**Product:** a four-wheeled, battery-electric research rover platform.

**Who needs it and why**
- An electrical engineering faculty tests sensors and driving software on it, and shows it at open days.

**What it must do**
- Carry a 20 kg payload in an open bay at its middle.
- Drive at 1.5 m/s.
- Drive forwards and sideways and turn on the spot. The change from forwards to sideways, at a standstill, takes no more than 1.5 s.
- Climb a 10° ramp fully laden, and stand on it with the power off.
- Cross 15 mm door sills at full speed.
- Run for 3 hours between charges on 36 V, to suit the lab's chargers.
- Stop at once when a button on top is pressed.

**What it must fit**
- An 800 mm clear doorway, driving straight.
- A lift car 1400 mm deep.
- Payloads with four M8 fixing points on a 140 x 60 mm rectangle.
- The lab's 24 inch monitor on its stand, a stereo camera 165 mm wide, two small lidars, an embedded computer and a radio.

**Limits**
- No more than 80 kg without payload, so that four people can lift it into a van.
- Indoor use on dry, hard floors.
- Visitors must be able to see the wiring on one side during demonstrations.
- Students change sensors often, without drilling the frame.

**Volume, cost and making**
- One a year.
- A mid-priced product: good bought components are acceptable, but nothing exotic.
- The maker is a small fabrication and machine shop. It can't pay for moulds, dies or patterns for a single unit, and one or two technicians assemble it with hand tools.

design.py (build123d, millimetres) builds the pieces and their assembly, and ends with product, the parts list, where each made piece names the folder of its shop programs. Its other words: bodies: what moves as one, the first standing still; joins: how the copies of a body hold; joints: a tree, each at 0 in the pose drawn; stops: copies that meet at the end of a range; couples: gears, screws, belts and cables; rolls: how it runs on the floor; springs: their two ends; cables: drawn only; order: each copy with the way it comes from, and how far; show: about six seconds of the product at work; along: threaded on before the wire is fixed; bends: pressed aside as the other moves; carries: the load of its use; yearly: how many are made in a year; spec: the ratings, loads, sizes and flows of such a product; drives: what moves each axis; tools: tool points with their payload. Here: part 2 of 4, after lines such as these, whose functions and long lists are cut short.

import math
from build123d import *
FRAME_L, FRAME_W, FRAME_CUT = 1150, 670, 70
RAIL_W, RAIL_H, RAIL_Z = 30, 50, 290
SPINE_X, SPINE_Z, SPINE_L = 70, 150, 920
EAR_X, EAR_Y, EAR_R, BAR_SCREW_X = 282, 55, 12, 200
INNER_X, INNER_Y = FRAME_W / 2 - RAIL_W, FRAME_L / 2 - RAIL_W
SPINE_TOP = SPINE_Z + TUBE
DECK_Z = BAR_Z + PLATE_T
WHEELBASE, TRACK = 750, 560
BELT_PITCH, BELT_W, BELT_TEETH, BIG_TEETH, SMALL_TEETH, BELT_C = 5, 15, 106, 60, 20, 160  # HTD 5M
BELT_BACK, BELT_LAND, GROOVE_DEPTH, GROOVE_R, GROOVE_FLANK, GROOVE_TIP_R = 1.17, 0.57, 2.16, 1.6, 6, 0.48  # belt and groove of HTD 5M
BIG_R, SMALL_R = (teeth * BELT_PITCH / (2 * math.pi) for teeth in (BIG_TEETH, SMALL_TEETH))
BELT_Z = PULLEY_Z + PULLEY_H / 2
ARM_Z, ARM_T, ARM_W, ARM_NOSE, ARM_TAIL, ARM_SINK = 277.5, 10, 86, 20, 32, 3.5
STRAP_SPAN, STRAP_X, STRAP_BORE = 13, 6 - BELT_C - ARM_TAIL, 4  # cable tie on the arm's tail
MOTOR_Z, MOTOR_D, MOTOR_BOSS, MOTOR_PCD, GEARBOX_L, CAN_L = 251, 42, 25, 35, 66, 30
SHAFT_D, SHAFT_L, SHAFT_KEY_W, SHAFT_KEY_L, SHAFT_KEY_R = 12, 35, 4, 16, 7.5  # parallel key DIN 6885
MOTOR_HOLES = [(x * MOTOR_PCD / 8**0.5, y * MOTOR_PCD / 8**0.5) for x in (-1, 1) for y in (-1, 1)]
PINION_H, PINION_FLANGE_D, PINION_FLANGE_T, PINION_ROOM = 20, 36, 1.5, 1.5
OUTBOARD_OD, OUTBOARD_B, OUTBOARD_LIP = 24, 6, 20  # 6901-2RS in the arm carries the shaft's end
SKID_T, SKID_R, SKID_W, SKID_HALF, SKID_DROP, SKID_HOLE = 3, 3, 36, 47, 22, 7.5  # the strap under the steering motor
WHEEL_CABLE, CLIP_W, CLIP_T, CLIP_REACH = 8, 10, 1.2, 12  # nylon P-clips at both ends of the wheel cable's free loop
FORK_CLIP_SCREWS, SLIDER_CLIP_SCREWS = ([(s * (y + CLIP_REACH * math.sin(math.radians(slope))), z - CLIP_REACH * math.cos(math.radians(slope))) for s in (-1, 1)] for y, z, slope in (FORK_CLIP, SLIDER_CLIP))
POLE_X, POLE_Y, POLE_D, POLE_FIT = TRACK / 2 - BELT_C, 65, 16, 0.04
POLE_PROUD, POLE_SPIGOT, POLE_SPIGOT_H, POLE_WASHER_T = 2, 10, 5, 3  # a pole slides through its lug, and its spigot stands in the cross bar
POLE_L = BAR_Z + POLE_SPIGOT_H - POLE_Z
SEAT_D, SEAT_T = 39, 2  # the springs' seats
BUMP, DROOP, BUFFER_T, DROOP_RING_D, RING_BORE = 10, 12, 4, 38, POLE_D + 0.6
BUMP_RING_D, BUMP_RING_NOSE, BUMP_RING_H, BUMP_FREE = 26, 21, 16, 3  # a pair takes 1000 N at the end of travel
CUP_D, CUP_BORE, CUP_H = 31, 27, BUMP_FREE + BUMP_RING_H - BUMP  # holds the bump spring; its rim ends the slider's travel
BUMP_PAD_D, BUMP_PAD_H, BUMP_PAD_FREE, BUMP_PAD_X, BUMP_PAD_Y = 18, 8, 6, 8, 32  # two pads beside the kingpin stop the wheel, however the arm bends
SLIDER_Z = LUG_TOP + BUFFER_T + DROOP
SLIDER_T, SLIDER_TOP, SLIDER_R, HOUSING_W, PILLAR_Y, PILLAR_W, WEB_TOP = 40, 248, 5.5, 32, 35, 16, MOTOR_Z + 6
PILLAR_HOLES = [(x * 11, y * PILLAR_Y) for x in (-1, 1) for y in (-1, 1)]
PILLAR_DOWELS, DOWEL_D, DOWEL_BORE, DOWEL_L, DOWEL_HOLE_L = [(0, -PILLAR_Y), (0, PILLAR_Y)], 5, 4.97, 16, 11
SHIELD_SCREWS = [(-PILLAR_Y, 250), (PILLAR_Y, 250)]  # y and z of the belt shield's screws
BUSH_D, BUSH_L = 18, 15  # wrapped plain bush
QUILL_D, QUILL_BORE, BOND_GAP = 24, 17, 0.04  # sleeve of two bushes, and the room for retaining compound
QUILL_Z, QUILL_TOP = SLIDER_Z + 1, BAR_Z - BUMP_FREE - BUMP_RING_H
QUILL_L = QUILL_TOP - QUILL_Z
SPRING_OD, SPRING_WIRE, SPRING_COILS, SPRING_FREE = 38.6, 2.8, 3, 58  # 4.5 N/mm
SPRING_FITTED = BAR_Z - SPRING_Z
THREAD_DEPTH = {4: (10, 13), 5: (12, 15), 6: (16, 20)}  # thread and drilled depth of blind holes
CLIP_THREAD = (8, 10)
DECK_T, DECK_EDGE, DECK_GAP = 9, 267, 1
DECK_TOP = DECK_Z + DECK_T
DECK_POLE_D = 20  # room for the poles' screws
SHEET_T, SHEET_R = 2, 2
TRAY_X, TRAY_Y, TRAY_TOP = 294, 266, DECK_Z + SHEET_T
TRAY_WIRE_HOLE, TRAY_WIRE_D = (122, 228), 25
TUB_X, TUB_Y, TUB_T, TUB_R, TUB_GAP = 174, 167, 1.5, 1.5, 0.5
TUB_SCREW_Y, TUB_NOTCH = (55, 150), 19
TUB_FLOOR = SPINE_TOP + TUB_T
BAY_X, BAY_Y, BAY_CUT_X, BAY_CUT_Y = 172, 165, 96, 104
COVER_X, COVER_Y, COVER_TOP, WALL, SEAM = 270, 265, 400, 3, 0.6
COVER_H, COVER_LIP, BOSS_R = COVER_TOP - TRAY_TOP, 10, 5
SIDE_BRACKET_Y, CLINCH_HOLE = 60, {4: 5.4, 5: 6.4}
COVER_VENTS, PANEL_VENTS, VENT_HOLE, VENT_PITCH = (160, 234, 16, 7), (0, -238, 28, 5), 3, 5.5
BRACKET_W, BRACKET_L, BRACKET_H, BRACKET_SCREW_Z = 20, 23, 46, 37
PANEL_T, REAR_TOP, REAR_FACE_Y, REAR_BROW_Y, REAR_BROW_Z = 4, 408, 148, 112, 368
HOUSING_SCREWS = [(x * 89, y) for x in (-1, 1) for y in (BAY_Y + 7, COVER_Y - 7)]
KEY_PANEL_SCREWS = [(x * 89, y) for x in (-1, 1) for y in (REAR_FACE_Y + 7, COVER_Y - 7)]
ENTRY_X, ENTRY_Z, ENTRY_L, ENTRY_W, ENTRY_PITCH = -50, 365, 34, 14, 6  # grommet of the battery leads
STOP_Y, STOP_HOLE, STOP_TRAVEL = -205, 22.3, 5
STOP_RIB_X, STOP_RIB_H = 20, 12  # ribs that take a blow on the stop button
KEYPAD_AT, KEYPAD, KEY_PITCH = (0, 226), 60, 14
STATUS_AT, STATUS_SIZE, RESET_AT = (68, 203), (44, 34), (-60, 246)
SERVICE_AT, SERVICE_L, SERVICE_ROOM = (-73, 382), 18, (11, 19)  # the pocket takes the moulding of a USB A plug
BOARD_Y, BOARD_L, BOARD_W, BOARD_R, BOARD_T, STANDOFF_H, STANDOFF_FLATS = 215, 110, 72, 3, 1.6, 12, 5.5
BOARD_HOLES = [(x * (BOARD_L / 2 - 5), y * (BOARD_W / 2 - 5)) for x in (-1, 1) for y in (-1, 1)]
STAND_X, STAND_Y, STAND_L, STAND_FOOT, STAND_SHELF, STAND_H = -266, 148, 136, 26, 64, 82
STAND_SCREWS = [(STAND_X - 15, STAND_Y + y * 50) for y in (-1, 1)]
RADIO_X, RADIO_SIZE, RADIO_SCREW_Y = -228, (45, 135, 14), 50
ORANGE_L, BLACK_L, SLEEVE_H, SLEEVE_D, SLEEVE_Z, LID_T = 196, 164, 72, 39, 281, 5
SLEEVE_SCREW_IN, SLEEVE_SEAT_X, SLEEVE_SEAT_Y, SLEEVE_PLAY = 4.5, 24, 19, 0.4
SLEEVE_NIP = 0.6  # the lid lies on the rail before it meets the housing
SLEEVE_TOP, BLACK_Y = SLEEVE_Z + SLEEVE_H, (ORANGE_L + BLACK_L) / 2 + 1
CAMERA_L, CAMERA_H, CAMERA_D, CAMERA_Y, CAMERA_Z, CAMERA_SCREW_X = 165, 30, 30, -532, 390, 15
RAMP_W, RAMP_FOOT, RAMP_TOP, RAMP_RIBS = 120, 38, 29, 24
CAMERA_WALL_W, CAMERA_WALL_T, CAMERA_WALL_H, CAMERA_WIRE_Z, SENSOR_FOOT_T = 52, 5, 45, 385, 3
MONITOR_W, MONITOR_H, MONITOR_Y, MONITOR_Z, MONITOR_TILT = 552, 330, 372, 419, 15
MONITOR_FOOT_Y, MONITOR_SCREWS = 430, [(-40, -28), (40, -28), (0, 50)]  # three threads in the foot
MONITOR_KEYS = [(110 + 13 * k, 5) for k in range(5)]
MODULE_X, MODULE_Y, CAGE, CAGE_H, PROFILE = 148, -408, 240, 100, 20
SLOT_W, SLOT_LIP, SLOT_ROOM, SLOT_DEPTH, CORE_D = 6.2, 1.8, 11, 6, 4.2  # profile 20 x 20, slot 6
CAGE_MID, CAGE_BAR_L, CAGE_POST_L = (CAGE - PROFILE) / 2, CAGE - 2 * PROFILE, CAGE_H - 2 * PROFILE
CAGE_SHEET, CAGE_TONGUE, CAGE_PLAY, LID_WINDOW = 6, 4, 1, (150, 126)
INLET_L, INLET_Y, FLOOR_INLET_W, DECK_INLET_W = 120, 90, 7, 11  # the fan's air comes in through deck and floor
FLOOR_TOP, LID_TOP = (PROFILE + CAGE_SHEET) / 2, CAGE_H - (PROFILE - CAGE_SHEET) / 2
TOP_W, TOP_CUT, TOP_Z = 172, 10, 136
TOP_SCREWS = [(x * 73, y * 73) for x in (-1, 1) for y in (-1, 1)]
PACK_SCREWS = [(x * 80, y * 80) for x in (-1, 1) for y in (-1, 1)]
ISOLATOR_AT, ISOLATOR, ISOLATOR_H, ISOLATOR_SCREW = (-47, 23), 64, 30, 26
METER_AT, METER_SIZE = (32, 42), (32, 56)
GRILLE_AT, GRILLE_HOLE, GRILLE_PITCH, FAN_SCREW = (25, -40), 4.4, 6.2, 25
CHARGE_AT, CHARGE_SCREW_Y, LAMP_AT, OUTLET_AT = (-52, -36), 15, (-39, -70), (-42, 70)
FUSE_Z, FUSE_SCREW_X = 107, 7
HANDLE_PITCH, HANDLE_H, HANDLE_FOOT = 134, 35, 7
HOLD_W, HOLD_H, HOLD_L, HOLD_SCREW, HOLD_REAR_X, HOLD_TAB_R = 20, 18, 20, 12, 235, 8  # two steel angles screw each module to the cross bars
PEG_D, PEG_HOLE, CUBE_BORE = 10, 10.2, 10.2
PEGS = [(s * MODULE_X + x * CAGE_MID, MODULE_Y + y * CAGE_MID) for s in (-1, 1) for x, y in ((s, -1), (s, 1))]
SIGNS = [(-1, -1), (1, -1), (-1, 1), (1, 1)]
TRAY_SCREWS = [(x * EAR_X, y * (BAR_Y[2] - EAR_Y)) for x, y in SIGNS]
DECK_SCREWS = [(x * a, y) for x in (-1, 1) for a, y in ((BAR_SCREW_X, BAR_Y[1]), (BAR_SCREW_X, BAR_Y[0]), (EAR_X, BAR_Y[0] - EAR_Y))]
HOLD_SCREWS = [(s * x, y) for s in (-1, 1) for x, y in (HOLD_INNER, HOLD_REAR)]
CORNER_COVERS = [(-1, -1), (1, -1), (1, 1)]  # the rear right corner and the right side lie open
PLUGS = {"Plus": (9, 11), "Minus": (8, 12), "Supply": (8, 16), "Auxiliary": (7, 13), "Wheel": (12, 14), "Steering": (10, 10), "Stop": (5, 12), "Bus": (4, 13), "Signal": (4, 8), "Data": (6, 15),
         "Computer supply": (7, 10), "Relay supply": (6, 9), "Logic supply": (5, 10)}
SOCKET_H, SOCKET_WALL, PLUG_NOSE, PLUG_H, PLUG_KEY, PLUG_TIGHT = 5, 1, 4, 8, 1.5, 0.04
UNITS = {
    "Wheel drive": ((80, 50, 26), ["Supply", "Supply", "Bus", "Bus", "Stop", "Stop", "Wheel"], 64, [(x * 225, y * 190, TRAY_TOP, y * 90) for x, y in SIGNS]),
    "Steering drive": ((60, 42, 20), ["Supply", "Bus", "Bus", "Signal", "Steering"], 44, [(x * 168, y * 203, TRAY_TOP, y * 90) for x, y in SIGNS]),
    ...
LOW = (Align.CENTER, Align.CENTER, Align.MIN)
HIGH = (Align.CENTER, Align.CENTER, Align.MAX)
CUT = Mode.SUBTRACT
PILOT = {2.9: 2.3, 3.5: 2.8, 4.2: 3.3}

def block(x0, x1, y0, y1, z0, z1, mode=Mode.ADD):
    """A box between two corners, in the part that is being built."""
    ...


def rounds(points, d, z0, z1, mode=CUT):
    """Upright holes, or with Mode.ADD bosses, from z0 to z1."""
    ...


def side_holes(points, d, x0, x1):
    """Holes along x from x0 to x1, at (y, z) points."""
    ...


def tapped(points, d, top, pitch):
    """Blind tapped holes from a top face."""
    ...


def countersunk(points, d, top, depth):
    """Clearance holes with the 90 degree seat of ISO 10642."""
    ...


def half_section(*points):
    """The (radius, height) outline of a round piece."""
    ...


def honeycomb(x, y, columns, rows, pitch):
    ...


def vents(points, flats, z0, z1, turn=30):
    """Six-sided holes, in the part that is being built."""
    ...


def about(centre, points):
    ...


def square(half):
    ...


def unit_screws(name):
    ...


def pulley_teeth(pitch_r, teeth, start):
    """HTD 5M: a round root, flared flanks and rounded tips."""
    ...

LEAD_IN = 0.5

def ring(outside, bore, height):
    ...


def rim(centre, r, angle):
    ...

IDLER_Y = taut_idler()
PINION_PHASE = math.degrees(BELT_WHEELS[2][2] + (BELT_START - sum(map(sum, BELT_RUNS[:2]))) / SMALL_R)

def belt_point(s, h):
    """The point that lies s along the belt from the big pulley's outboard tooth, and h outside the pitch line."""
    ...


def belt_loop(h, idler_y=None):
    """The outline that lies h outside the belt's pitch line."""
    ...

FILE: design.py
def make_outboard_inner_ring():
    return ring(15.8, SHAFT_D, OUTBOARD_B)


def make_outboard_outer_ring():
    with BuildPart() as outer:
        Cylinder(OUTBOARD_OD / 2, OUTBOARD_B, align=LOW)
        chamfer(outer.edges().filter_by(GeomType.CIRCLE), 0.3)
        rounds([(0, 0)], 16.4, 0, OUTBOARD_B)
    return outer.part


def make_arm_tie():
    """Drawn tight round the cable and the web between two holes; y = 0 is the web's back."""
    height = ARM_T - 2.9
    with BuildPart() as tie:
        with BuildSketch():
            with Locations((0, height / 2)):
                RectangleRounded(STRAP_SPAN + 2, height + 2, 1)
                Rectangle(STRAP_SPAN, height, mode=CUT)
        extrude(amount=1.25, both=True)
        block(-2.5, 2.5, -3.6, 0, -2.35, 2.35)
    return tie.part


CLIP_AXIS, CLIP_LEGS = WHEEL_CABLE / 2 + CLIP_T, 2 * CLIP_T


def make_cable_clip():
    """z = 0 lies on the wall; the cable runs along y."""
    with BuildPart() as clip:
        with BuildSketch(Plane.XZ):
            Rectangle(CLIP_REACH + CLIP_W / 2, CLIP_LEGS, align=(Align.MIN, Align.MIN))
            with Locations((0, CLIP_AXIS)):
                Circle(CLIP_AXIS)
                Circle(WHEEL_CABLE / 2, mode=CUT)
        extrude(amount=CLIP_W / 2, both=True)
        fillet(clip.edges().filter_by(Axis.Z).group_by(Axis.X)[-1], 4)
        rounds([(CLIP_REACH, 0)], 4.4, 0, CLIP_LEGS)
    return clip.part


def make_steering_belt():
    tooth = [(-1.93, 0), (-1.5, 0.38), (-1.12, 1.5), (0, 2.03), (1.12, 1.5), (1.5, 0.38), (1.93, 0)]
    with BuildPart() as belt:
        with BuildSketch():
            add(belt_loop(BELT_BACK, IDLER_Y))
            Polygon(*[belt_point(k * BELT_PITCH + u, 0.01 - BELT_LAND - depth) for k in range(BELT_TEETH) for u, depth in tooth], align=None, mode=CUT)
        extrude(amount=BELT_W / 2, both=True)
    return belt.part


def make_motor_pulley():
    with BuildPart() as pulley:
        extrude(pulley_teeth(SMALL_R, SMALL_TEETH, PINION_PHASE), amount=PINION_H)
        for z in (0, PINION_H - PINION_FLANGE_T):
            rounds([(0, 0)], PINION_FLANGE_D, z, z + PINION_FLANGE_T, Mode.ADD)
        rounds([(0, 0)], SHAFT_D, 0, PINION_H)
        block(-SHAFT_KEY_R - 0.3, 0, -SHAFT_KEY_W / 2, SHAFT_KEY_W / 2, 0, PINION_H, CUT)
        with Locations(Location((0, 0, PINION_H / 2), (0, -90, 0))):  # the set screw bears on the key
            Cylinder(2, SMALL_R, align=LOW, mode=CUT)
    return pulley.part


def make_steering_gearbox():
    with BuildPart() as box:
        Cylinder(MOTOR_D / 2, GEARBOX_L, align=HIGH)
        chamfer(box.edges().filter_by(GeomType.CIRCLE), 0.4)
        rounds([(0, 0)], MOTOR_BOSS, 0, 2.5, Mode.ADD)
        rounds(MOTOR_HOLES, 4, -8, 0)
        rounds([(0, 0)], SHAFT_D + 0.2, -8, 2.5)
    return box.part


def make_steering_motor():
    end = -GEARBOX_L - CAN_L
    with BuildPart() as motor:
        rounds([(0, 0)], MOTOR_D - 0.2, end, -GEARBOX_L, Mode.ADD)
        fillet(motor.edges().group_by(Axis.Z)[0], 1.2)
        rounds([(0, 0)], 13, end - 2, end, Mode.ADD)
    return motor.part


def make_steering_shaft():
    with BuildPart() as shaft:
        rounds([(0, 0)], SHAFT_D, -8, SHAFT_L, Mode.ADD)
        chamfer(shaft.edges().group_by(Axis.Z)[-1], LEAD_IN)
        with BuildSketch(Plane.YZ):  # the key
            with Locations((0, BELT_Z - MOTOR_Z)):
                SlotOverall(SHAFT_KEY_L, SHAFT_KEY_W, rotation=90)
        extrude(amount=-SHAFT_KEY_R)
    return shaft.part


# ================================================================ suspension
def slider_outline():
    """The slider seen along x: two bush housings, the motor's web between them and two pillars for the arm."""
    inner, outer, side = PILLAR_Y - PILLAR_W / 2, PILLAR_Y + PILLAR_W / 2, HOUSING_W / 2
    half = [(inner, MOTOR_Z), (inner, MOTOR_Z - 20), (POLE_Y - side, MOTOR_Z - 34), (POLE_Y - side, SLIDER_Z), (POLE_Y + side, SLIDER_Z), (POLE_Y + side, SLIDER_TOP), (outer, SLIDER_TOP),
            (outer, ARM_Z), (inner, ARM_Z), (inner, WEB_TOP)]
    with BuildSketch() as outline:
        Polygon(*[(y, z - SLIDER_Z) for y, z in half], *[(-y, z - SLIDER_Z) for y, z in reversed(half)], align=None)
        hollow = [half[k] for k in (0, 1, 2, 6, 9)]
        fillet([v for v in outline.vertices() if any(math.dist((abs(v.X), v.Y + SLIDER_Z), p) < 0.01 for p in hollow)], SLIDER_R)
    return outline.sketch


SLIDER_BORES = [(0, -POLE_Y), (0, POLE_Y)]


def make_slider():
    top = SLIDER_TOP - SLIDER_Z
    with BuildPart() as slider:
        with BuildSketch(Plane.YZ):
            add(slider_outline())
        extrude(amount=SLIDER_T / 2, both=True)
        rounds(SLIDER_BORES, QUILL_D, 0, top)  # H7
        rounds(SLIDER_BORES, SEAT_D + 2, top, top + SLIDER_R)  # spot face for the sleeve's collar
        with Locations(*[(x, y, top) for x, y in SLIDER_BORES]):
            Cone(QUILL_D / 2, QUILL_D / 2 + LEAD_IN, LEAD_IN, align=HIGH, mode=CUT)
        rounds([(0, 0)], MOTOR_BOSS + 0.1, MOTOR_Z - SLIDER_Z, WEB_TOP - SLIDER_Z)
        countersunk(MOTOR_HOLES, 4, WEB_TOP - SLIDER_Z, WEB_TOP - MOTOR_Z)
        tapped(PILLAR_HOLES, 6, ARM_Z - SLIDER_Z, 1)
        rounds(PILLAR_DOWELS, DOWEL_BORE, ARM_Z - SLIDER_Z - DOWEL_HOLE_L, ARM_Z - SLIDER_Z)  # reamed for a press fit
        for d, depth in zip((4, 3.3), CLIP_THREAD):
            side_holes(about((0, -SLIDER_Z), SLIDER_CLIP_SCREWS), d, SLIDER_T / 2 - depth, SLIDER_T / 2)
            side_holes(about((0, -SLIDER_Z), SHIELD_SCREWS), d, -SLIDER_T / 2, depth - SLIDER_T / 2)
    return slider.part


def make_belt_shield():
    """Closes the gap between the slider's pillars behind the small pulley; y = 0 is the arm's underside."""
    inner, outer, top = PILLAR_Y - PILLAR_W / 2, PILLAR_Y + PILLAR_W / 2, -0.5
    low, middle = SHIELD_SCREWS[0][1] - 6 - ARM_Z, MOTOR_Z + 1.5 - ARM_Z  # the gearbox stands out of the slider below the middle
    with BuildPart() as shield:
        with BuildSketch() as outline:
            Polygon((-outer, low), (-inner, low), (-inner, middle), (inner, middle), (inner, low), (outer, low), (outer, top), (-outer, top), align=None)
            fillet(outline.vertices(), 2)
        extrude(amount=SHEET_T, dir=(0, 0, 1))
        rounds(about((0, -ARM_Z), SHIELD_SCREWS), 4.5, 0, SHEET_T)
    return shield.part


def make_guide_bush():
    """Greased; its friction damps the suspension."""
    with BuildPart() as bush:
        Cylinder(BUSH_D / 2, BUSH_L, align=LOW)
        chamfer(bush.edges().filter_by(GeomType.CIRCLE), 0.6, 0.2, reference=bush.faces().filter_by(GeomType.CYLINDER)[0])
        rounds([(0, 0)], POLE_D, 0, BUSH_L)
        block(-0.12, 0.12, -BUSH_D, 0, 0, BUSH_L, CUT)  # the joint
    return bush.part


COLLAR_Z = SLIDER_TOP - QUILL_Z


def make_bush_sleeve():
    """Holds two bushes far enough apart to take the wheel's moment; its collar is the spring's seat, and its head guides the spring and cups the bump spring."""
    r, head, seat, bore, top = (QUILL_D - BOND_GAP) / 2, CUP_D / 2, BUSH_D / 2, QUILL_BORE / 2, QUILL_L + CUP_H
    inside = [(bore, BUSH_L), (seat, BUSH_L), (seat, LEAD_IN), (seat + LEAD_IN, 0)]
    outside = [(r - LEAD_IN, 0), (r, LEAD_IN), (r, COLLAR_Z), (SEAT_D / 2, COLLAR_Z), (SEAT_D / 2, COLLAR_Z + SEAT_T), (head, COLLAR_Z + SEAT_T), (head, top - LEAD_IN), (head - LEAD_IN, top)]
    with BuildPart() as quill:
        revolve(half_section(*inside, *outside, (CUP_BORE / 2, top), (CUP_BORE / 2, QUILL_L), *[(x, QUILL_L - z) for x, z in reversed(inside)]), axis=Axis.Z)
    return quill.part


def make_guide_pole():
    """Pushed up through lug and bushes until its shoulder meets the cross bar; the lug doesn't fix its length."""
    thread, drilled = THREAD_DEPTH[6]
    r, spigot, shoulder = (POLE_D - POLE_FIT) / 2, (POLE_SPIGOT - POLE_FIT) / 2, POLE_L - POLE_SPIGOT_H
    with BuildPart() as pole:
        revolve(half_section((0, 0), (r - LEAD_IN, 0), (r, LEAD_IN), (r, shoulder - LEAD_IN), (r - LEAD_IN, shoulder), (spigot, shoulder), (spigot, POLE_L - LEAD_IN), (spigot - LEAD_IN, POLE_L), (0, POLE_L)), axis=Axis.Z)
        tapped([(0, 0)], 6, POLE_L, 1)
        rounds([(0, 0)], 5, 0, drilled)
        rounds([(0, 0)], 6, 0, thread)
    return pole.part


def make_spring():
    return ring(SPRING_OD, SPRING_OD - 2 * SPRING_WIRE, SPRING_FITTED)


def make_droop_ring():
    return ring(DROOP_RING_D, RING_BORE, BUFFER_T)


def make_bump_pad():
    """Cellular polyurethane of 550 kg/m3, as for bump springs."""
    with BuildPart() as pad:
        Cylinder(BUMP_PAD_D / 2, BUMP_PAD_H, align=LOW)
    return pad.part


def make_bump_ring():
    """A cellular spring whose nose takes up the load softly; it is pressed to nearly half its height at the end of travel."""
    r, waist = BUMP_RING_D / 2, CUP_H
    with BuildPart() as buffer:
        revolve(half_section((RING_BORE / 2, 0), (r, 0), (r, waist), (BUMP_RING_NOSE / 2, BUMP_RING_H), (RING_BORE / 2, BUMP_RING_H)), axis=Axis.Z)
    return buffer.part


def make_motor_guard():
    """A hat-shaped strap from pole to pole; z = 0 is their lower end."""
    t, end = SKID_T / 2, POLE_Y + SKID_W / 2
    half = [(SKID_HALF - t, t - SKID_DROP), (SKID_HALF - t, -t), (end, -t)]
    with BuildPart() as strap:
        with BuildSketch(Plane.YZ):
            add(angle_section([(-y, z) for y, z in reversed(half)] + half, SKID_T, SKID_R))
        extrude(amount=SKID_W / 2, both=True)
        with BuildSketch():
            SlotCenterToCenter(2 * POLE_Y, SKID_W, rotation=90)
        extrude(amount=-SKID_DROP, mode=Mode.INTERSECT)
        rounds(SLIDER_BORES, SKID_HOLE, -SKID_T, 0)
    return strap.part


# ================================================================ decks, tray and tubs
def deck_outline():
    """The front deck, in the rover's x and y."""
    x, y = INNER_X - DECK_GAP, INNER_Y - DECK_GAP
    cut = FRAME_CUT - RAIL_W * (2 - math.sqrt(2))
    notch_x, notch_y = ORANGE_L / 2 + 4, FRAME_L / 2 - SLEEVE_D - DECK_GAP
    half = [(x, -DECK_EDGE), (x, cut - y), (x - cut, -y), (notch_x, -y), (notch_x, -notch_y)]
    with BuildSketch() as outline:
        Polygon(*[(-a, b) for a, b in half], *reversed(half), align=None)
        fillet(outline.vertices(), 4)
    return outline.sketch


DECK_POLE_HOLES = [p for s in (-1, 1) for p in about((s * POLE_X, -WHEELBASE / 2), SLIDER_BORES)]
MONITOR_HOLES = about((0, -MONITOR_FOOT_Y), [(-x, -y) for x, y in MONITOR_SCREWS])


def deck_board():
    """What both decks share, in the part that is being built."""
    extrude(deck_outline(), amount=DECK_T, dir=(0, 0, 1))
    countersunk(DECK_SCREWS, 5, DECK_T, DECK_T)
    rounds(DECK_POLE_HOLES, DECK_POLE_D, 0, DECK_T)


def deck_inlets():
    with BuildSketch() as slots:
        with Locations(*[(s * MODULE_X, MODULE_Y - INLET_Y) for s in (-1, 1)]):
            SlotOverall(INLET_L, DECK_INLET_W)
    return slots.sketch


def make_front_deck():
    with BuildPart() as deck:
        deck_board()
        rounds(HOLD_SCREWS, 5.5, 0, DECK_T)
        rounds(PEGS, PEG_HOLE, 0, DECK_T)
        extrude(deck_inlets(), amount=DECK_T, mode=CUT)
    return deck.part


def make_rear_deck():
    with BuildPart() as deck:
        deck_board()
        rounds(MONITOR_HOLES, 5.5, 0, DECK_T)
    return deck.part


HOUSING_FEET = [(x, s * y) for s in (-1, 1) for x, y in HOUSING_SCREWS]
SLANT = math.atan2(BAY_X - BAY_CUT_X - SEAM, BAY_Y - BAY_CUT_Y - SEAM)  # the way into a corner cover, square to its slanted wall
SLANT_MID, BRACKET_FOOT = ((BAY_X + BAY_CUT_X + SEAM) / 2, (BAY_Y + BAY_CUT_Y + SEAM) / 2), EAR_X - COVER_X
BRACKET_NUTS = [(sx * x, sy * y) for sx, sy in CORNER_COVERS for x, y in [rim(SLANT_MID, WALL + BRACKET_FOOT, SLANT)]] + [(EAR_X, s * SIDE_BRACKET_Y) for s in (-1, 1)]
TRAY_UNIT_SCREWS = [p[:2] for name in UNITS for p in unit_screws(name) if p[2] == TRAY_TOP]
TUB_UNIT_SCREWS = [p[:2] for name in UNITS for p in unit_screws(name) if p[2] == TUB_FLOOR]
TRAY_WIRE_HOLES = [(x * TRAY_WIRE_HOLE[0], y * TRAY_WIRE_HOLE[1]) for x, y in SIGNS]
STANDOFFS = about((0, BOARD_Y), BOARD_HOLES)


def make_tray():
    with BuildPart() as tray:
        with BuildSketch():
            RectangleRounded(2 * TRAY_X, 2 * TRAY_Y, 5)
            Polygon(*[(sx * x, sy * y) for sx, sy in ((1, 1), (-1, 1), (-1, -1), (1, -1)) for x, y in [(BAY_X, BAY_CUT_Y), (BAY_CUT_X, BAY_Y)][:: sx * sy]], align=None, mode=CUT)
            for d, points in ((5.5, TRAY_SCREWS), (4, HOUSING_FEET), (CLINCH_HOLE[5], BRACKET_NUTS), (4.5, TRAY_UNIT_SCREWS + STAND_SCREWS), (3.4, STANDOFFS), (TRAY_WIRE_D, TRAY_WIRE_HOLES)):
                with Locations(*points):
                    Circle(d / 2, mode=CUT)
        extrude(amount=SHEET_T)
    return tray.part


def angle_section(legs, thickness, radius):
    """A bent strip seen along its bends, through the corners of its middle line."""
    with BuildSketch() as section:
        with BuildLine():
            FilletPolyline(*legs, radius=radius + thickness / 2)
        trace(line_width=thickness)
    return section.sketch


TUB_H, TUB_BEND = DECK_Z - SPINE_TOP, TUB_R + TUB_T
TUB_RELIEF = TUB_BEND + 1
TUB_HOLES = sorted({(round(x), round(abs(y))) for x, y in TUB_UNIT_SCREWS}) + [(s * SPINE_X, y) for s in (-1, 1) for y in TUB_SCREW_Y]


def tub_section():
    """The floor and both side walls, where the halves meet."""
    t = TUB_T / 2
    return angle_section([(t - TUB_X, TUB_H), (t - TUB_X, t), (TUB_X - t, t), (TUB_X - t, TUB_H)], TUB_T, TUB_R)


def make_half_tub():
    """The rear half of the bay's floor, with three walls."""
    t = TUB_T / 2
    with BuildPart() as tub:
        with BuildSketch(Plane.XZ.offset(-TUB_GAP)):
            add(tub_section())
        extrude(amount=TUB_Y - TUB_RELIEF - TUB_GAP, dir=(0, 1, 0))
        with BuildSketch(Plane.YZ):
            add(angle_section([(TUB_Y - 20, t), (TUB_Y - t, t), (TUB_Y - t, TUB_H)], TUB_T, TUB_R))
        extrude(amount=TUB_X - TUB_RELIEF, both=True)
        for s in (-1, 1):
            block(s * SPINE_X - TUB_NOTCH, s * SPINE_X + TUB_NOTCH, 0, TUB_NOTCH, 0, TUB_T, CUT)
        rounds(TUB_HOLES, 4.5, 0, TUB_T)
    return tub.part


def angle_bracket(width, height, length, foot_screw, screw_z, screw_hole):
    """x = 0 is the upright's outer face."""
    t = SHEET_T / 2
    with BuildPart() as bracket:
        with BuildSketch(Plane.XZ):
            add(angle_section([(t, height), (t, t), (length, t)], SHEET_T, SHEET_R))
        extrude(amount=width / 2, both=True)
        rounds([(foot_screw, 0)], 5.5, 0, SHEET_T)
        side_holes([(0, screw_z)], screw_hole, 0, SHEET_T)
    return bracket.part


COVER_BRACKET, WALL_BRACKET = ((BRACKET_W, BRACKET_H, BRACKET_L, BRACKET_FOOT, BRACKET_SCREW_Z, hole) for hole in (4, CLINCH_HOLE[4]))
MODULE_BRACKET = (HOLD_W, HOLD_H, HOLD_L, HOLD_SCREW, PROFILE / 2, 5.5)


def make_cover_bracket():
    return angle_bracket(*COVER_BRACKET)


def make_wall_bracket():
    """Stands inside a corner cover and takes the screw that comes from the bay."""
    return angle_bracket(*WALL_BRACKET)


def make_module_bracket():
    return angle_bracket(*MODULE_BRACKET)


def make_radio_stand():
    """x = 0 is the upright's outer face."""
    t = SHEET_T / 2
    with BuildPart() as stand:
        with BuildSketch(Plane.XZ):
            add(angle_section([(-STAND_FOOT, t), (t, t), (t, STAND_H - t), (STAND_SHELF, STAND_H - t)], SHEET_T, SHEET_R))
        extrude(amount=STAND_L / 2, both=True)
        rounds(about((-STAND_X, -STAND_Y), STAND_SCREWS), 4.5, 0, SHEET_T)
        rounds([(RADIO_X - STAND_X, s * RADIO_SCREW_Y) for s in (-1, 1)], 4.5, STAND_H - SHEET_T, STAND_H)
    return stand.part


# ================================================================ printed covers (x and y as on the rover, z = 0 on the tray)
def make_corner_cover():
    x0, y0 = BAY_CUT_X + SEAM, BAY_CUT_Y + SEAM
    with BuildPart() as cover:
        with BuildSketch() as outline:
            Polygon((x0, BAY_Y), (BAY_X, y0), (COVER_X, y0), (COVER_X, COVER_Y), (x0, COVER_Y), align=None)
        extrude(amount=COVER_H)
        chamfer(cover.edges().group_by(Axis.Z)[-1], 0.6)
        with BuildSketch():
            add(outline.sketch)
            offset(amount=-WALL, kind=Kind.INTERSECTION)
        extrude(amount=COVER_H - WALL, mode=CUT)
        block(x0, x0 + WALL, BAY_Y + 12, COVER_Y - 14, 0, COVER_H - COVER_LIP, CUT)  # cable windows to the neighbours
        block(BAY_X + 14, COVER_X - 14, y0, y0 + WALL, 0, COVER_H - COVER_LIP, CUT)
        block(COVER_X - 15, COVER_X - WALL, TRAY_SCREWS[3][1] - 5, COVER_Y - WALL, 0, COVER_H - WALL)
        side_holes([(TRAY_SCREWS[3][1], BRACKET_SCREW_Z)], PILOT[3.5], COVER_X - 13, COVER_X)
        with Locations(Pos(*SLANT_MID) * Rot(0, 0, math.degrees(SLANT))):
            side_holes([(0, BRACKET_SCREW_Z)], 4.5, -1, WALL + 1)
        vents(honeycomb(*COVER_VENTS, VENT_PITCH), VENT_HOLE, COVER_H - WALL, COVER_H)
    return cover.part


def make_mirrored_corner_cover():
    with BuildPart() as cover:
        add(make_corner_cover())
        mirror(about=Plane.XZ, mode=Mode.REPLACE)
    return cover.part


def make_side_cover():
    with BuildPart() as cover:
        block(BAY_X, COVER_X, -BAY_CUT_Y, BAY_CUT_Y, 0, COVER_H)
        chamfer(cover.edges().group_by(Axis.Z)[-1], 0.6)
        block(BAY_X + WALL, COVER_X - WALL, WALL - BAY_CUT_Y, BAY_CUT_Y - WALL, 0, COVER_H - WALL, CUT)
        block(BAY_X + 14, COVER_X - 14, -BAY_CUT_Y, BAY_CUT_Y, 0, COVER_H - COVER_LIP, CUT)  # cable windows
        block(COVER_X - WALL, COVER_X, -5, 5, 0, SLEEVE_TOP + 12 - TRAY_TOP, CUT)  # the lidar's cable comes in here
        for y in (-SIDE_BRACKET_Y, SIDE_BRACKET_Y):  # ribs for the brackets' screws
            block(COVER_X - 15, COVER_X - WALL, y - BOSS_R, y + BOSS_R, 0, COVER_H - WALL)
            side_holes([(y, BRACKET_SCREW_Z)], PILOT[3.5], COVER_X - 13, COVER_X)
    return cover.part


def housing_walls(height):
    """The walls that both cross panels stand on, in the part that is being built."""
    block(-BAY_CUT_X, BAY_CUT_X, BAY_Y, COVER_Y, 0, height)
    block(WALL - BAY_CUT_X, BAY_CUT_X - WALL, BAY_Y + WALL, COVER_Y - WALL, 0, height, CUT)
    block(-BAY_CUT_X, BAY_CUT_X, BAY_Y + 14, COVER_Y - 14, 0, COVER_H - COVER_LIP - PANEL_T, CUT)  # cable windows
    rounds(HOUSING_SCREWS, 2 * BOSS_R + 1, 0, height, Mode.ADD)
    rounds(HOUSING_SCREWS, PILOT[3.5], 0, 14)


def make_front_housing():
    height = COVER_H - PANEL_T
    with BuildPart() as housing:
        housing_walls(height)
        rounds(HOUSING_SCREWS, PILOT[3.5], height - 12, height)
        block(-7, 7, BAY_Y, COVER_Y, 0, 32, CUT)  # way of the camera's cable
        with BuildSketch(Plane.XZ.offset(-COVER_Y)):  # way of the battery leads
            with Locations((-ENTRY_X, ENTRY_Z - TRAY_TOP)):
                SlotOverall(ENTRY_L, ENTRY_W, rotation=90)
        extrude(amount=WALL, mode=CUT)
    return housing.part


def make_rear_housing():
    height = REAR_TOP - PANEL_T - TRAY_TOP
    with BuildPart() as housing:
        housing_walls(height)
        with BuildSketch(Plane.YZ):  # the sloping brow over the bay
            Polygon((REAR_BROW_Y, REAR_BROW_Z - TRAY_TOP - 4), (BAY_Y, REAR_BROW_Z - TRAY_TOP - 4), (BAY_Y, height), (REAR_FACE_Y, height), (REAR_BROW_Y, REAR_BROW_Z - TRAY_TOP), align=None)
        extrude(amount=BAY_CUT_X, both=True)
        rounds(KEY_PANEL_SCREWS, PILOT[3.5], height - 12, height)
        x, z = SERVICE_AT[0], SERVICE_AT[1] - TRAY_TOP
        block(x - 4.1, x + 4.1, REAR_BROW_Y, REAR_FACE_Y + 4, z - 7.1, z + 7.1, CUT)
        block(x - SERVICE_ROOM[0] / 2, x + SERVICE_ROOM[0] / 2, REAR_BROW_Y, REAR_FACE_Y + 4 - SERVICE_L, z - SERVICE_ROOM[1] / 2, z + SERVICE_ROOM[1] / 2, CUT)
        block(x - 3, x + 3, REAR_FACE_Y, BAY_Y + WALL, z - 3, z + 3, CUT)
        for s in (-1, 1):
            block(s * 56, s * 80, BAY_Y, BAY_Y + WALL, 0, 54, CUT)  # cables to the computer
    return housing.part


def make_front_panel():
    with BuildPart() as panel:
        block(-BAY_CUT_X, BAY_CUT_X, -COVER_Y, -BAY_Y, 0, PANEL_T)
        chamfer(panel.edges().group_by(Axis.Z)[-1], 0.6)
        for x in (-STOP_RIB_X, STOP_RIB_X):
            block(x - WALL / 2, x + WALL / 2, WALL + SEAM - COVER_Y, -BAY_Y - WALL - SEAM, -STOP_RIB_H, 0)
        rounds([(x, -y) for x, y in HOUSING_SCREWS], 4, 0, PANEL_T)
        rounds([(0, STOP_Y)], STOP_HOLE, 0, PANEL_T)
        vents(honeycomb(*PANEL_VENTS, VENT_PITCH), VENT_HOLE, 0, PANEL_T)
    return panel.part


def make_keypad_panel():
    with BuildPart() as panel:
        block(-BAY_CUT_X, BAY_CUT_X, REAR_FACE_Y, COVER_Y, 0, PANEL_T)
        chamfer(panel.edges().group_by(Axis.Z)[-1], 0.6)
        rounds(KEY_PANEL_SCREWS, 4, 0, PANEL_T)
        rounds([RESET_AT], 6.4, 0, PANEL_T)
        with BuildSketch():
            with Locations(STATUS_AT):
                Rectangle(STATUS_SIZE[0] - 5.6, STATUS_SIZE[1] - 5.6)
            with Locations(KEYPAD_AT):
                Rectangle(24, 8)  # the keypad's plug
        extrude(amount=PANEL_T, mode=CUT)
    return panel.part

# ================================================================ housings on the rails (x along the rail, y = 0 at its outer face, +y inboard)
def sleeve_screws(length):
    return [(x * (length / 2 - 10), z) for x in (-1, 0, 1) for z in (SLEEVE_SCREW_IN, SLEEVE_H - SLEEVE_SCREW_IN)]


def sleeve(length, seat):
    low, high = RAIL_Z - SLEEVE_Z - SLEEVE_PLAY, RAIL_Z + RAIL_H - SLEEVE_Z + SLEEVE_PLAY
    with BuildPart() as box:
        block(-length / 2, length / 2, 0, SLEEVE_D, 0, SLEEVE_H)
        fillet(box.edges().filter_by(Axis.Y), 3)
        chamfer(box.edges().group_by(Axis.Y)[-1], 1)
        block(WALL - length / 2, length / 2 - WALL, 0, SLEEVE_D - WALL, WALL, SLEEVE_H - WALL, CUT)
        for x, z in sleeve_screws(length):
            block(x - 4.5, x + 4.5, 0, SLEEVE_D - WALL, *((WALL, low) if z < low else (high, SLEEVE_H - WALL)))
        if seat:  # ribs under the camera bracket or lidar
            for s in (-1, 1):
                block(s * SLEEVE_SEAT_X - 4.5, s * SLEEVE_SEAT_X + 4.5, 0, SLEEVE_D - WALL, high, SLEEVE_H - WALL)
            rounds([(s * SLEEVE_SEAT_X, SLEEVE_SEAT_Y) for s in (-1, 1)], PILOT[2.9], high, SLEEVE_H)
        block(-length / 2, length / 2, 0, RAIL_W, low, high, CUT)
        block(-length / 2, length / 2, 0, SLEEVE_NIP, 0, SLEEVE_H, CUT)
        with BuildSketch(Plane.XZ):
            with Locations(*sleeve_screws(length)):
                Circle(PILOT[2.9] / 2)
        extrude(amount=-13, mode=CUT)
    return box.part


def sleeve_lid(length):
    with BuildPart() as lid:
        block(-length / 2, length / 2, -LID_T, 0, 0, SLEEVE_H)
        fillet(lid.edges().filter_by(Axis.Y), 3)
        chamfer(lid.edges().group_by(Axis.Y)[0], 0.6)
        with Locations(Plane.XZ.offset(LID_T)):
            with Locations(*sleeve_screws(length)):
                CounterBoreHole(1.7, 3, 2, LID_T)
    return lid.part


def make_orange_housing():
    return sleeve(ORANGE_L, True)


def make_orange_lid():
    return sleeve_lid(ORANGE_L)


def make_black_housing():
    return sleeve(BLACK_L, False)


def make_black_lid():
    return sleeve_lid(BLACK_L)


CAMERA_SEATS = [(s * SLEEVE_SEAT_X, SLEEVE_SEAT_Y - FRAME_L / 2 - CAMERA_Y) for s in (-1, 1)]


def make_camera_bracket():
    """A ramp under the camera, with a wall behind it; y = 0 is the face that the camera's back lies on."""
    height = CAMERA_Z - CAMERA_H / 2 - SLEEVE_TOP
    with BuildPart() as bracket:
        with BuildSketch(Plane.YZ):
            Polygon((-RAMP_FOOT, 0), (0, 0), (0, height), (-RAMP_TOP, height), align=None)
        extrude(amount=RAMP_W / 2, both=True)
        with BuildSketch(Plane.YZ):  # grooves between the fine ribs on the slope
            Polygon((-RAMP_FOOT - 1, 0), (1.5 - RAMP_FOOT, 0), (1.5 - RAMP_TOP, height), (-RAMP_TOP - 1, height), align=None)
        groove = extrude(amount=1, both=True, mode=Mode.PRIVATE)
        with GridLocations(RAMP_W / RAMP_RIBS, 0, RAMP_RIBS - 1, 1):
            add(groove, mode=CUT)
        block(-CAMERA_WALL_W / 2, CAMERA_WALL_W / 2, 0, CAMERA_WALL_T, 0, CAMERA_WALL_H)
        rounds(CAMERA_SEATS, 3.4, 0, SENSOR_FOOT_T)
        rounds(CAMERA_SEATS, 6.4, SENSOR_FOOT_T, height)
        with BuildSketch(Plane.XZ):
            with Locations(*[(s * CAMERA_SCREW_X, CAMERA_Z - SLEEVE_TOP) for s in (-1, 1)]):
                Circle(2.25)
            with Locations((0, CAMERA_WIRE_Z - SLEEVE_TOP)):
                Circle(7)
        extrude(amount=-CAMERA_WALL_T, mode=CUT)
    return bracket.part


# ================================================================ battery modules
def profile_outline():
    """Corners of the 20 x 20 slotted profile."""
    h, root = PROFILE / 2, PROFILE / 2 - SLOT_DEPTH
    half = [(root, root - 1.2), (SLOT_ROOM / 2 + 1.2, SLOT_ROOM / 2), (h - SLOT_LIP, SLOT_ROOM / 2), (h - SLOT_LIP, SLOT_W / 2), (h, SLOT_W / 2), (h, h - 1.2), (h - 0.35, h - 0.35)]
    side = [(x, -y) for x, y in reversed(half[:-1])] + half
    return [(x * c - y * s, x * s + y * c) for c, s in ((1, 0), (0, 1), (-1, 0), (0, -1)) for x, y in side]


def profile_bar(length):
    thread = THREAD_DEPTH[5][0]
    with BuildPart() as bar:
        with BuildSketch():
            Polygon(*profile_outline(), align=None)
            Circle(CORE_D / 2, mode=CUT)
        extrude(amount=length / 2, both=True)
        for s in (-1, 1):
            rounds([(0, 0)], 5, s * length / 2, s * (length / 2 - thread))
    return bar.part


def make_cage_bar():
    return profile_bar(CAGE_BAR_L)


def make_cage_post():
    return profile_bar(CAGE_POST_L)


def make_corner_cube():
    """The bars meet its +x, +y and +z faces."""
    with BuildPart() as cube:
        Box(PROFILE, PROFILE, PROFILE)
        fillet(cube.edges(), 1)
        for turn in ((0, 0, 0), (0, 90, 0), (-90, 0, 0)):
            with Locations(Rot(*turn)):
                Cylinder(2.75, PROFILE, mode=CUT)
                with Locations((0, 0, -2)):
                    Cylinder(CUBE_BORE / 2, PROFILE, mode=CUT)
    return cube.part


def cage_sheet(length, width):
    """A sheet whose four tongues stand in the profile's slots."""
    with BuildSketch() as sheet:
        Rectangle(length + 2 * CAGE_TONGUE, width - CAGE_PLAY)
        Rectangle(length - CAGE_PLAY, width + 2 * CAGE_TONGUE)
    return sheet.sketch


def make_cage_wall():
    with BuildPart() as wall:
        extrude(cage_sheet(CAGE_BAR_L, CAGE_POST_L), amount=CAGE_SHEET)
    return wall.part


def make_cage_floor():
    with BuildPart() as floor:
        extrude(cage_sheet(CAGE_BAR_L, CAGE_BAR_L), amount=CAGE_SHEET)
        rounds(PACK_SCREWS, 5, 0, CAGE_SHEET)
        with BuildSketch():
            with Locations((0, -INLET_Y), (0, INLET_Y)):
                SlotOverall(INLET_L, FLOOR_INLET_W)
        extrude(amount=CAGE_SHEET, mode=CUT)
    return floor.part


def make_cage_lid():
    with BuildPart() as lid:
        extrude(cage_sheet(CAGE_BAR_L, CAGE_BAR_L), amount=CAGE_SHEET)
        rounds(TOP_SCREWS, 5, 0, CAGE_SHEET)
        with BuildSketch():
            RectangleRounded(*LID_WINDOW, 10)
            RectangleRounded(*reversed(LID_WINDOW), 10)
        extrude(amount=CAGE_SHEET, mode=CUT)
    return lid.part


def top_outline(inset=0):
    with BuildSketch() as outline:
        Rectangle(TOP_W - 2 * inset, TOP_W - 2 * inset)
        chamfer(outline.vertices(), TOP_CUT - inset * (2 - math.sqrt(2)))
    return outline.sketch


def make_module_housing():
    height = TOP_Z - PANEL_T - LID_TOP
    with BuildPart() as housing:
        extrude(top_outline(), amount=height)
        extrude(top_outline(WALL), amount=height, mode=CUT)
        rounds(TOP_SCREWS, 19, 0, height, Mode.ADD)
        rounds(TOP_SCREWS, 4.5, 0, height)
        with BuildSketch(Plane.XZ.offset(TOP_W / 2)):
            with Locations(*[(s * FUSE_SCREW_X, FUSE_Z - LID_TOP) for s in (-1, 1)]):
                Circle(2.25)
            with Locations(*honeycomb(0, FUSE_Z - LID_TOP + 14, 6, 2, 5)):
                Circle(1.25)
        extrude(amount=-WALL, mode=CUT)
    return housing.part


ISOLATOR_SCREWS = about(ISOLATOR_AT, square(ISOLATOR_SCREW))
FAN_SCREWS = about(GRILLE_AT, square(FAN_SCREW))
CHARGE_SCREWS = about(CHARGE_AT, [(0, -CHARGE_SCREW_Y), (0, CHARGE_SCREW_Y)])
PANEL_BOSS = 7


def make_module_panel():
    """z = 0 is the top face."""
    grille = [(GRILLE_AT[0] + y, GRILLE_AT[1] + x) for x, y in honeycomb(0, 0, 10, 9, GRILLE_PITCH)]
    grille = [p for p in grille if min(math.dist(p, q) for q in FAN_SCREWS) > 6.5]
    with BuildPart() as panel:
        extrude(top_outline(), amount=-PANEL_T)
        chamfer(panel.edges().group_by(Axis.Z)[-1], 0.6)
        rounds(ISOLATOR_SCREWS + CHARGE_SCREWS + FAN_SCREWS, 8, -PANEL_T - PANEL_BOSS, -PANEL_T, Mode.ADD)
        rounds(ISOLATOR_SCREWS, PILOT[3.5], -PANEL_T - PANEL_BOSS, 0)
        rounds(CHARGE_SCREWS, PILOT[2.9], -PANEL_T - PANEL_BOSS, 0)
        rounds(FAN_SCREWS, PILOT[3.5], -PANEL_T - PANEL_BOSS, -1.5)
        for d, points in ((4.5, TOP_SCREWS), (44, [ISOLATOR_AT]), (16.4, [CHARGE_AT]), (8.2, [LAMP_AT])):
            rounds(points, d, -PANEL_T, 0)
        vents(grille, GRILLE_HOLE, -PANEL_T, 0, turn=0)
        with BuildSketch():
            with Locations(METER_AT):
                Rectangle(METER_SIZE[0] - 5.6, METER_SIZE[1] - 5.6)
            with Locations(OUTLET_AT):
                Rectangle(21.4, 10.4)
        extrude(amount=-PANEL_T, mode=CUT)
    return panel.part


def make_battery_pack():
    """Forty 18650 cells in two layers between holders, under their protection board."""
    with BuildPart() as pack:
        with BuildSketch():
            RectangleRounded(192, 170, 4)
        extrude(amount=4)
        for y in (-67, 0, 67):
            block(-96, 96, y - 3, y + 3, 4, 44)
        with BuildSketch(Plane.XZ):
            with Locations((0, 24)):
                with GridLocations(19, 19, 10, 2):
                    Circle(9.2)
        extrude(amount=65, both=True)
        block(-70, 70, -20, 20, 44, 52)
        with Locations(*[(x, 0, 52) for x in PACK_SOCKETS]):
            Box(10, 12, SOCKET_H, align=LOW)
        rounds(PACK_SCREWS, 4.5, 0, 4)
    return pack.part


PACK_SOCKETS, PACK_TOP = (-60, -44, -28, 20, 52), FLOOR_TOP + 52 + SOCKET_H


def make_fuse_holder():
    """y = 0 lies on the housing's front wall."""
    with BuildPart() as holder:
        block(-22, 22, 0, 12, -9, 9)
        fillet(holder.edges().filter_by(Axis.Y), 3)
        with BuildSketch(Plane.XZ):
            with Locations((-FUSE_SCREW_X, 0), (FUSE_SCREW_X, 0)):
                Circle(2)
        extrude(amount=-7, mode=CUT)
    return holder.part


def make_isolator():
    with BuildPart() as body:
        with BuildSketch():
            RectangleRounded(ISOLATOR, ISOLATOR, 5)
        extrude(amount=ISOLATOR_H)
        chamfer(body.edges().group_by(Axis.Z)[-1], 1)
        rounds(square(ISOLATOR_SCREW), 4, 0, ISOLATOR_H)
        rounds(square(ISOLATOR_SCREW), 7.4, ISOLATOR_H - 2, ISOLATOR_H)
        rounds([(0, 0)], 16.1, ISOLATOR_H - 10, ISOLATOR_H)
        rounds([(0, 0)], 20.1, ISOLATOR_H - 10, ISOLATOR_H - 7.9)
        rounds([(-11, 0), (11, 0)], 8, -10, 0, Mode.ADD)  # terminal studs
    return body.part


def make_isolator_knob():
    with BuildPart() as knob:
        revolve(half_section((0, -10), (10, -10), (10, -8), (8, -8), (8, 0.1), (24, 0.1), (24, 6), (22.5, 11), (20, 14), (0, 14)), axis=Axis.Z)
        with BuildSketch(Plane.XY.offset(14)):
            SlotOverall(39, 30, rotation=90)
        extrude(amount=14, taper=8)
        fillet(knob.edges().group_by(Axis.Z)[-1], 3)
        rounds([(0, 0)], 19, 27.2, 28)
    return knob.part


def snap_arms(half, depth):
    """Two sprung barbs that catch under a panel, on the flanks of the part that is being built."""
    for s in (-1, 1):
        block(s * (half - 2.4), s * (half - 1), -4, 4, -depth, 0, CUT)
        for t in (-1, 1):
            block(s * (half - 1), s * half, t * 3, t * 4, -depth, 0, CUT)
        with BuildSketch(Plane.XZ) as barb:
            Polygon(*[(s * half, -PANEL_T - 0.05), (s * half, -depth), (s * (half + 0.5), -PANEL_T - 0.05)][::s], align=None)
        extrude(barb.sketch, amount=3, both=True)


def display_case(width, length):
    with BuildPart() as case:
        Box(width, length, 2.5, align=LOW)
        chamfer(case.edges().group_by(Axis.Z)[-1], 0.8)
        Box(width - 5.8, length - 5.8, 10, align=HIGH)
        snap_arms(width / 2 - 2.9, 10)
        block(8 - width / 2, width / 2 - 8, 7 - length / 2, length / 2 - 7, 1, 2.5, CUT)
    return case.part


def display_glass(width, length):
    with BuildPart() as glass:
        block(8 - width / 2, width / 2 - 8, 7 - length / 2, length / 2 - 7, 1, 2)
    return glass.part


def make_voltmeter():
    return display_case(*METER_SIZE)


def make_voltmeter_glass():
    return display_glass(*METER_SIZE)


def make_status_display():
    return display_case(*STATUS_SIZE)


def make_status_glass():
    return display_glass(*STATUS_SIZE)


def make_charging_socket():
    with BuildPart() as socket:
        with BuildSketch():
            RectangleRounded(26, 40, 6)
        extrude(amount=3)
        rounds([(0, 0)], 22, 3, 13, Mode.ADD)
        fillet(socket.edges().group_by(Axis.Z)[-1], 2)
        rounds([(0, 0)], 16, -14, 0, Mode.ADD)
        rounds([(0, 0)], 14, 9, 13)
        rounds([(-3, -2), (3, -2), (0, 3)], 2.4, 0, 9)  # the contacts lie deep in these holes
        rounds([(0, -CHARGE_SCREW_Y), (0, CHARGE_SCREW_Y)], 3.4, 0, 3)
    return socket.part


def make_socket_cap():
    """z = 0 lies on the charging socket's rim."""
    with BuildPart() as cap:
        with BuildSketch():
            Circle(10)
            SlotCenterPoint((0, -6), (0, -11), 8)  # the tab to pull it by
        extrude(amount=2.5)
        rounds([(0, 0)], 14.8, -3.5, 0, Mode.ADD)  # a hollow plug, squeezed into the socket's mouth
        rounds([(0, 0)], 9, -3.5, 0)
    return cap.part


def make_module_lamp():
    with BuildPart() as lamp:
        rounds([(0, 0)], 10, 0, 7, Mode.ADD)
        fillet(lamp.edges().group_by(Axis.Z)[-1], 4)
        rounds([(0, 0)], 8, -12, 0, Mode.ADD)
    return lamp.part


def make_module_outlet():
    with BuildPart() as outlet:
        Box(26, 14, 2, align=LOW)
        Box(21.2, 10.2, 12, align=HIGH)
        block(-9.1, 9.1, -4.1, 4.1, -6, 2, CUT)
    return outlet.part


def make_module_plug():
    with BuildPart() as plug:
        with BuildSketch() as outline:
            Rectangle(18, 8)
            chamfer(outline.vertices().group_by(Axis.X)[0], 2)  # the key
        extrude(amount=-6)
        block(-11, 11, -5.5, 5.5, 2, 14)
        block(-8, 8, -3, 3, 0, 2)
    return plug.part


def make_module_fan():
    with BuildPart() as fan:
        with BuildSketch():
            RectangleRounded(60, 60, 4)
            Circle(28, mode=CUT)
            Circle(13)
            with PolarLocations(20, 7):
                Rectangle(18, 5, rotation=20)
            with Locations(*square(FAN_SCREW)):
                Circle(2.1, mode=CUT)
        extrude(amount=-10)
    return fan.part


def make_handle():
    half = HANDLE_PITCH / 2
    with BuildPart() as handle:
        with BuildSketch(Plane.YZ) as side:
            Polygon((-half - 9, 0), (-half + 17, 0), (-half + 21, HANDLE_H - 11), (half - 21, HANDLE_H - 11), (half - 17, 0), (half + 9, 0), (half + 9, HANDLE_FOOT), (half - 7, HANDLE_FOOT),
                    (half - 11, HANDLE_H), (-half + 11, HANDLE_H), (-half + 7, HANDLE_FOOT), (-half - 9, HANDLE_FOOT), align=None)
            fillet([v for v in side.vertices() if v.Y > HANDLE_FOOT + 1], 4)
        extrude(amount=9.5, both=True)
        rounds([(0, -half), (0, half)], 5.5, 0, HANDLE_FOOT)
    return handle.part


def make_slot_nut():
    """z = 0 bears under the slot's lips."""
    with BuildPart() as nut:
        with BuildSketch(Plane.XZ):
            Polygon((-5.2, 0), (-5.2, -1.4), (-2.8, -3.8), (2.8, -3.8), (5.2, -1.4), (5.2, 0), (2.95, 0), (2.95, 1.2), (-2.95, 1.2), (-2.95, 0), align=None)
        extrude(amount=6, both=True)
        rounds([(0, 0)], 5, -4, 2)
    return nut.part


# ================================================================ electronics, sensors and controls
def socket_x(name, k):
    (length, _, _), kinds, _, _ = UNITS[name]
    widths = [PLUGS[kind][0] + 2 * SOCKET_WALL for kind in kinds]
    gap = (length - 3 - sum(widths)) / len(kinds)
    return (3 - length) / 2 + sum(widths[:k]) + widths[k] / 2 + (k + 0.5) * gap


def keyed(kind, tight=0):
    with BuildSketch() as outline:
        Rectangle(*[size + tight for size in PLUGS[kind]])
        chamfer(outline.vertices().group_by(Axis.Y)[-1], PLUG_KEY)
    return outline.sketch


def make_unit(name):
    (length, width, height), kinds, pitch, _ = UNITS[name]
    with BuildPart() as unit:
        with BuildSketch():
            RectangleRounded(length, width, 3)
        extrude(amount=height)
        with Locations(*[(0, s * y, height) for s in (-1, 1) for y in range(11, width // 2 - 2, 6)]):
            Box(length, 3, height / 4, align=HIGH, mode=CUT)
        for k, kind in enumerate(kinds):
            with Locations((socket_x(name, k), 0, height)):
                Box(*[size + 2 * SOCKET_WALL for size in PLUGS[kind]], SOCKET_H, align=LOW)
            with BuildSketch(Plane(origin=(socket_x(name, k), 0, height + SOCKET_H))):
                add(keyed(kind))
            extrude(amount=-PLUG_NOSE, mode=CUT)
        rounds([(-pitch / 2, 0), (pitch / 2, 0)], 4, 0, 8)
    return unit.part


def make_plug(kind):
    with BuildPart() as body:
        with BuildSketch():
            RectangleRounded(*[size + SOCKET_WALL for size in PLUGS[kind]], 2)
        extrude(amount=PLUG_H)
        extrude(keyed(kind, PLUG_TIGHT), amount=PLUG_NOSE - 0.2, dir=(0, 0, -1))
    return body.part


def make_controller_board():
    with BuildPart() as board:
        with BuildSketch():
            RectangleRounded(BOARD_L, BOARD_W, BOARD_R)
            with Locations(*BOARD_HOLES):
                Circle(1.6, mode=CUT)
        extrude(amount=BOARD_T)
    return board.part


def make_standoff():
    with BuildPart() as standoff:
        Cylinder(0.59 * STANDOFF_FLATS, STANDOFF_H, align=LOW)
        chamfer(standoff.edges().filter_by(GeomType.CIRCLE), 0.08 * STANDOFF_FLATS)
        with BuildSketch():
            RegularPolygon(STANDOFF_FLATS / 2, 6, major_radius=False, rotation=30)
        extrude(amount=STANDOFF_H, mode=Mode.INTERSECT)
        rounds([(0, 0)], 3, 0, STANDOFF_H)
    return standoff.part


def make_grommet():
    """z = 0 is the tray's top."""
    bore, rim = TRAY_WIRE_D / 2 - 3, TRAY_WIRE_D / 2 + 3
    with BuildPart() as grommet:
        with Locations((0, 0, 1), (0, 0, -SHEET_T - 1)):
            Cylinder(rim, 2)
        fillet(grommet.edges(), 0.8)
        rounds([(0, 0)], TRAY_WIRE_D, -SHEET_T, 0, Mode.ADD)
        rounds([(0, 0)], 2 * bore, -SHEET_T - 2, 2)
        fillet(grommet.edges().filter_by(GeomType.CIRCLE).filter_by(lambda e: abs(e.radius - bore) < 0.01), 0.4)
    return grommet.part


def make_lead_grommet():
    """z = 0 is the wall's outer face."""
    with BuildPart() as grommet:
        for z0, z1, rim in ((-WALL - 1, -WALL, 2), (-WALL, 0, 0), (0, 1, 4)):
            with BuildSketch(Plane.XY.offset(z0)):
                SlotOverall(ENTRY_L + rim, ENTRY_W + rim, rotation=90)
            extrude(amount=z1 - z0)
        rounds([(0, (k - 1.5) * ENTRY_PITCH) for k in range(4)], 4.8, -WALL - 1, 1)
    return grommet.part


def make_radio():
    with BuildPart() as radio:
        with BuildSketch():
            RectangleRounded(*RADIO_SIZE[:2], 3)
        extrude(amount=RADIO_SIZE[2])
        chamfer(radio.edges().group_by(Axis.Z)[-1], 1)
        rounds(honeycomb(0, 0, 4, 13, 8), 3, RADIO_SIZE[2] - 1.5, RADIO_SIZE[2])
        rounds([(0, -RADIO_SCREW_Y), (0, RADIO_SCREW_Y)], 4, 0, 8)
    return radio.part


def make_camera():
    """y = 0 is the back."""
    with BuildPart() as camera:
        with BuildSketch(Plane.XZ):
            SlotOverall(CAMERA_L, CAMERA_H)
        extrude(amount=CAMERA_D)
        with BuildSketch(Plane.XZ.offset(CAMERA_D)):
            SlotOverall(CAMERA_L - 4, CAMERA_H - 4)
        extrude(amount=-3, mode=CUT)
        with BuildSketch(Plane.XZ):
            with Locations((-CAMERA_SCREW_X, 0), (CAMERA_SCREW_X, 0)):
                Circle(2)
        extrude(amount=8, mode=CUT)
        rounds([(0, -CAMERA_D / 2)], 6.35, -CAMERA_H / 2, 7 - CAMERA_H / 2)  # tripod thread 1/4-20
    return camera.part


def make_camera_glass():
    with BuildPart() as glass:
        with BuildSketch(Plane.XZ.offset(CAMERA_D - 3)):
            SlotOverall(CAMERA_L - 4, CAMERA_H - 4)
        extrude(amount=2.5)
        with BuildSketch(Plane.XZ.offset(CAMERA_D - 0.5)):  # the two lenses
            with Locations((-60, 0), (60, 0)):
                Circle(8)
        extrude(amount=-1.5, mode=CUT)
    return glass.part


def make_lidar():
    with BuildPart() as lidar:
        with BuildSketch():
            SlotCenterToCenter(2 * SLEEVE_SEAT_X, 9)
        extrude(amount=SENSOR_FOOT_T)
        with BuildSketch():
            RectangleRounded(38, 36, 3)
        extrude(amount=18)
        rounds([(0, 0)], 34, 18, 34, Mode.ADD)
        fillet(lidar.edges().group_by(Axis.Z)[-1], 3)
        rounds([(-SLEEVE_SEAT_X, 0), (SLEEVE_SEAT_X, 0)], 3.4, 0, SENSOR_FOOT_T)
    return lidar.part


SCREEN = Plane((0, MONITOR_Y - MONITOR_FOOT_Y, MONITOR_Z - DECK_TOP), (1, 0, 0), (0, -math.cos(math.radians(MONITOR_TILT)), math.sin(math.radians(MONITOR_TILT))))


def make_monitor():
    with BuildPart() as monitor:
        with BuildSketch(SCREEN):
            RectangleRounded(MONITOR_W, MONITOR_H, 4, align=(Align.CENTER, Align.MIN))
        extrude(amount=-14)
        for depth, width, height in ((14, 480, 260), (42, 380, 190)):  # the back
            with BuildSketch(SCREEN.offset(-depth)):
                with Locations((0, 150)):
                    RectangleRounded(width, height, 20)
        loft()
        with BuildSketch(SCREEN):
            with Locations((0, 20)):
                Rectangle(MONITOR_W - 24, MONITOR_H - 32, align=(Align.CENTER, Align.MIN))
        extrude(amount=-3, mode=CUT)
        with BuildSketch(SCREEN):  # keys in the lower bezel
            with Locations(*MONITOR_KEYS):
                SlotOverall(8, 3)
        extrude(amount=0.6)
        with BuildSketch(SCREEN.offset(-42)):  # VESA 100
            with Locations(*about((0, 175), square(50))):
                Circle(2)
        extrude(amount=8, mode=CUT)
        for z, x, y in ((0, 105, 80), (9, 100, 75)):
            with BuildSketch(Plane.XY.offset(z)):
                Ellipse(x, y)
        loft()
        for z, y in ((8, 38), (210, 2)):
            with BuildSketch(Plane.XY.offset(z)):
                with Locations((0, y)):
                    RectangleRounded(44, 24, 8)
        loft()
        rounds(MONITOR_SCREWS, 5, 0, 8)
    return monitor.part


def make_monitor_screen():
    with BuildPart() as screen:
        with BuildSketch(SCREEN.offset(-3)):
            with Locations((0, 20)):
                Rectangle(MONITOR_W - 24, MONITOR_H - 32, align=(Align.CENTER, Align.MIN))
        extrude(amount=1.5)
    return screen.part


def make_keypad():
    with BuildPart() as pad:
        with BuildSketch():
            RectangleRounded(KEYPAD + 4, KEYPAD + 4, 4)
        extrude(amount=3)
        Box(22, 6, 8, align=HIGH)
    return pad.part


def make_keypad_keys():
    with BuildPart() as keys:
        with BuildSketch(Plane.XY.offset(3)):
            with GridLocations(KEY_PITCH, KEY_PITCH, 4, 4):
                RectangleRounded(9, 9, 1.5)
        extrude(amount=3)
    return keys.part


def make_reset_switch():
    with BuildPart() as switch:
        block(-6.5, 6.5, -4, 4, -PANEL_T - 12, -PANEL_T)
        rounds([(0, 0)], 6, -PANEL_T, 5, Mode.ADD)
        rounds([(0, 0)], 3, 5, 16, Mode.ADD)
        fillet(switch.edges().group_by(Axis.Z)[-1], 1.2)
    return switch.part


def make_service_socket():
    with BuildPart() as socket:
        block(-4, 4, -SERVICE_L, 0, -7, 7)
        block(-2.6, 2.6, -SERVICE_L, 10 - SERVICE_L, -6.1, 6.1, CUT)  # USB A
    return socket.part
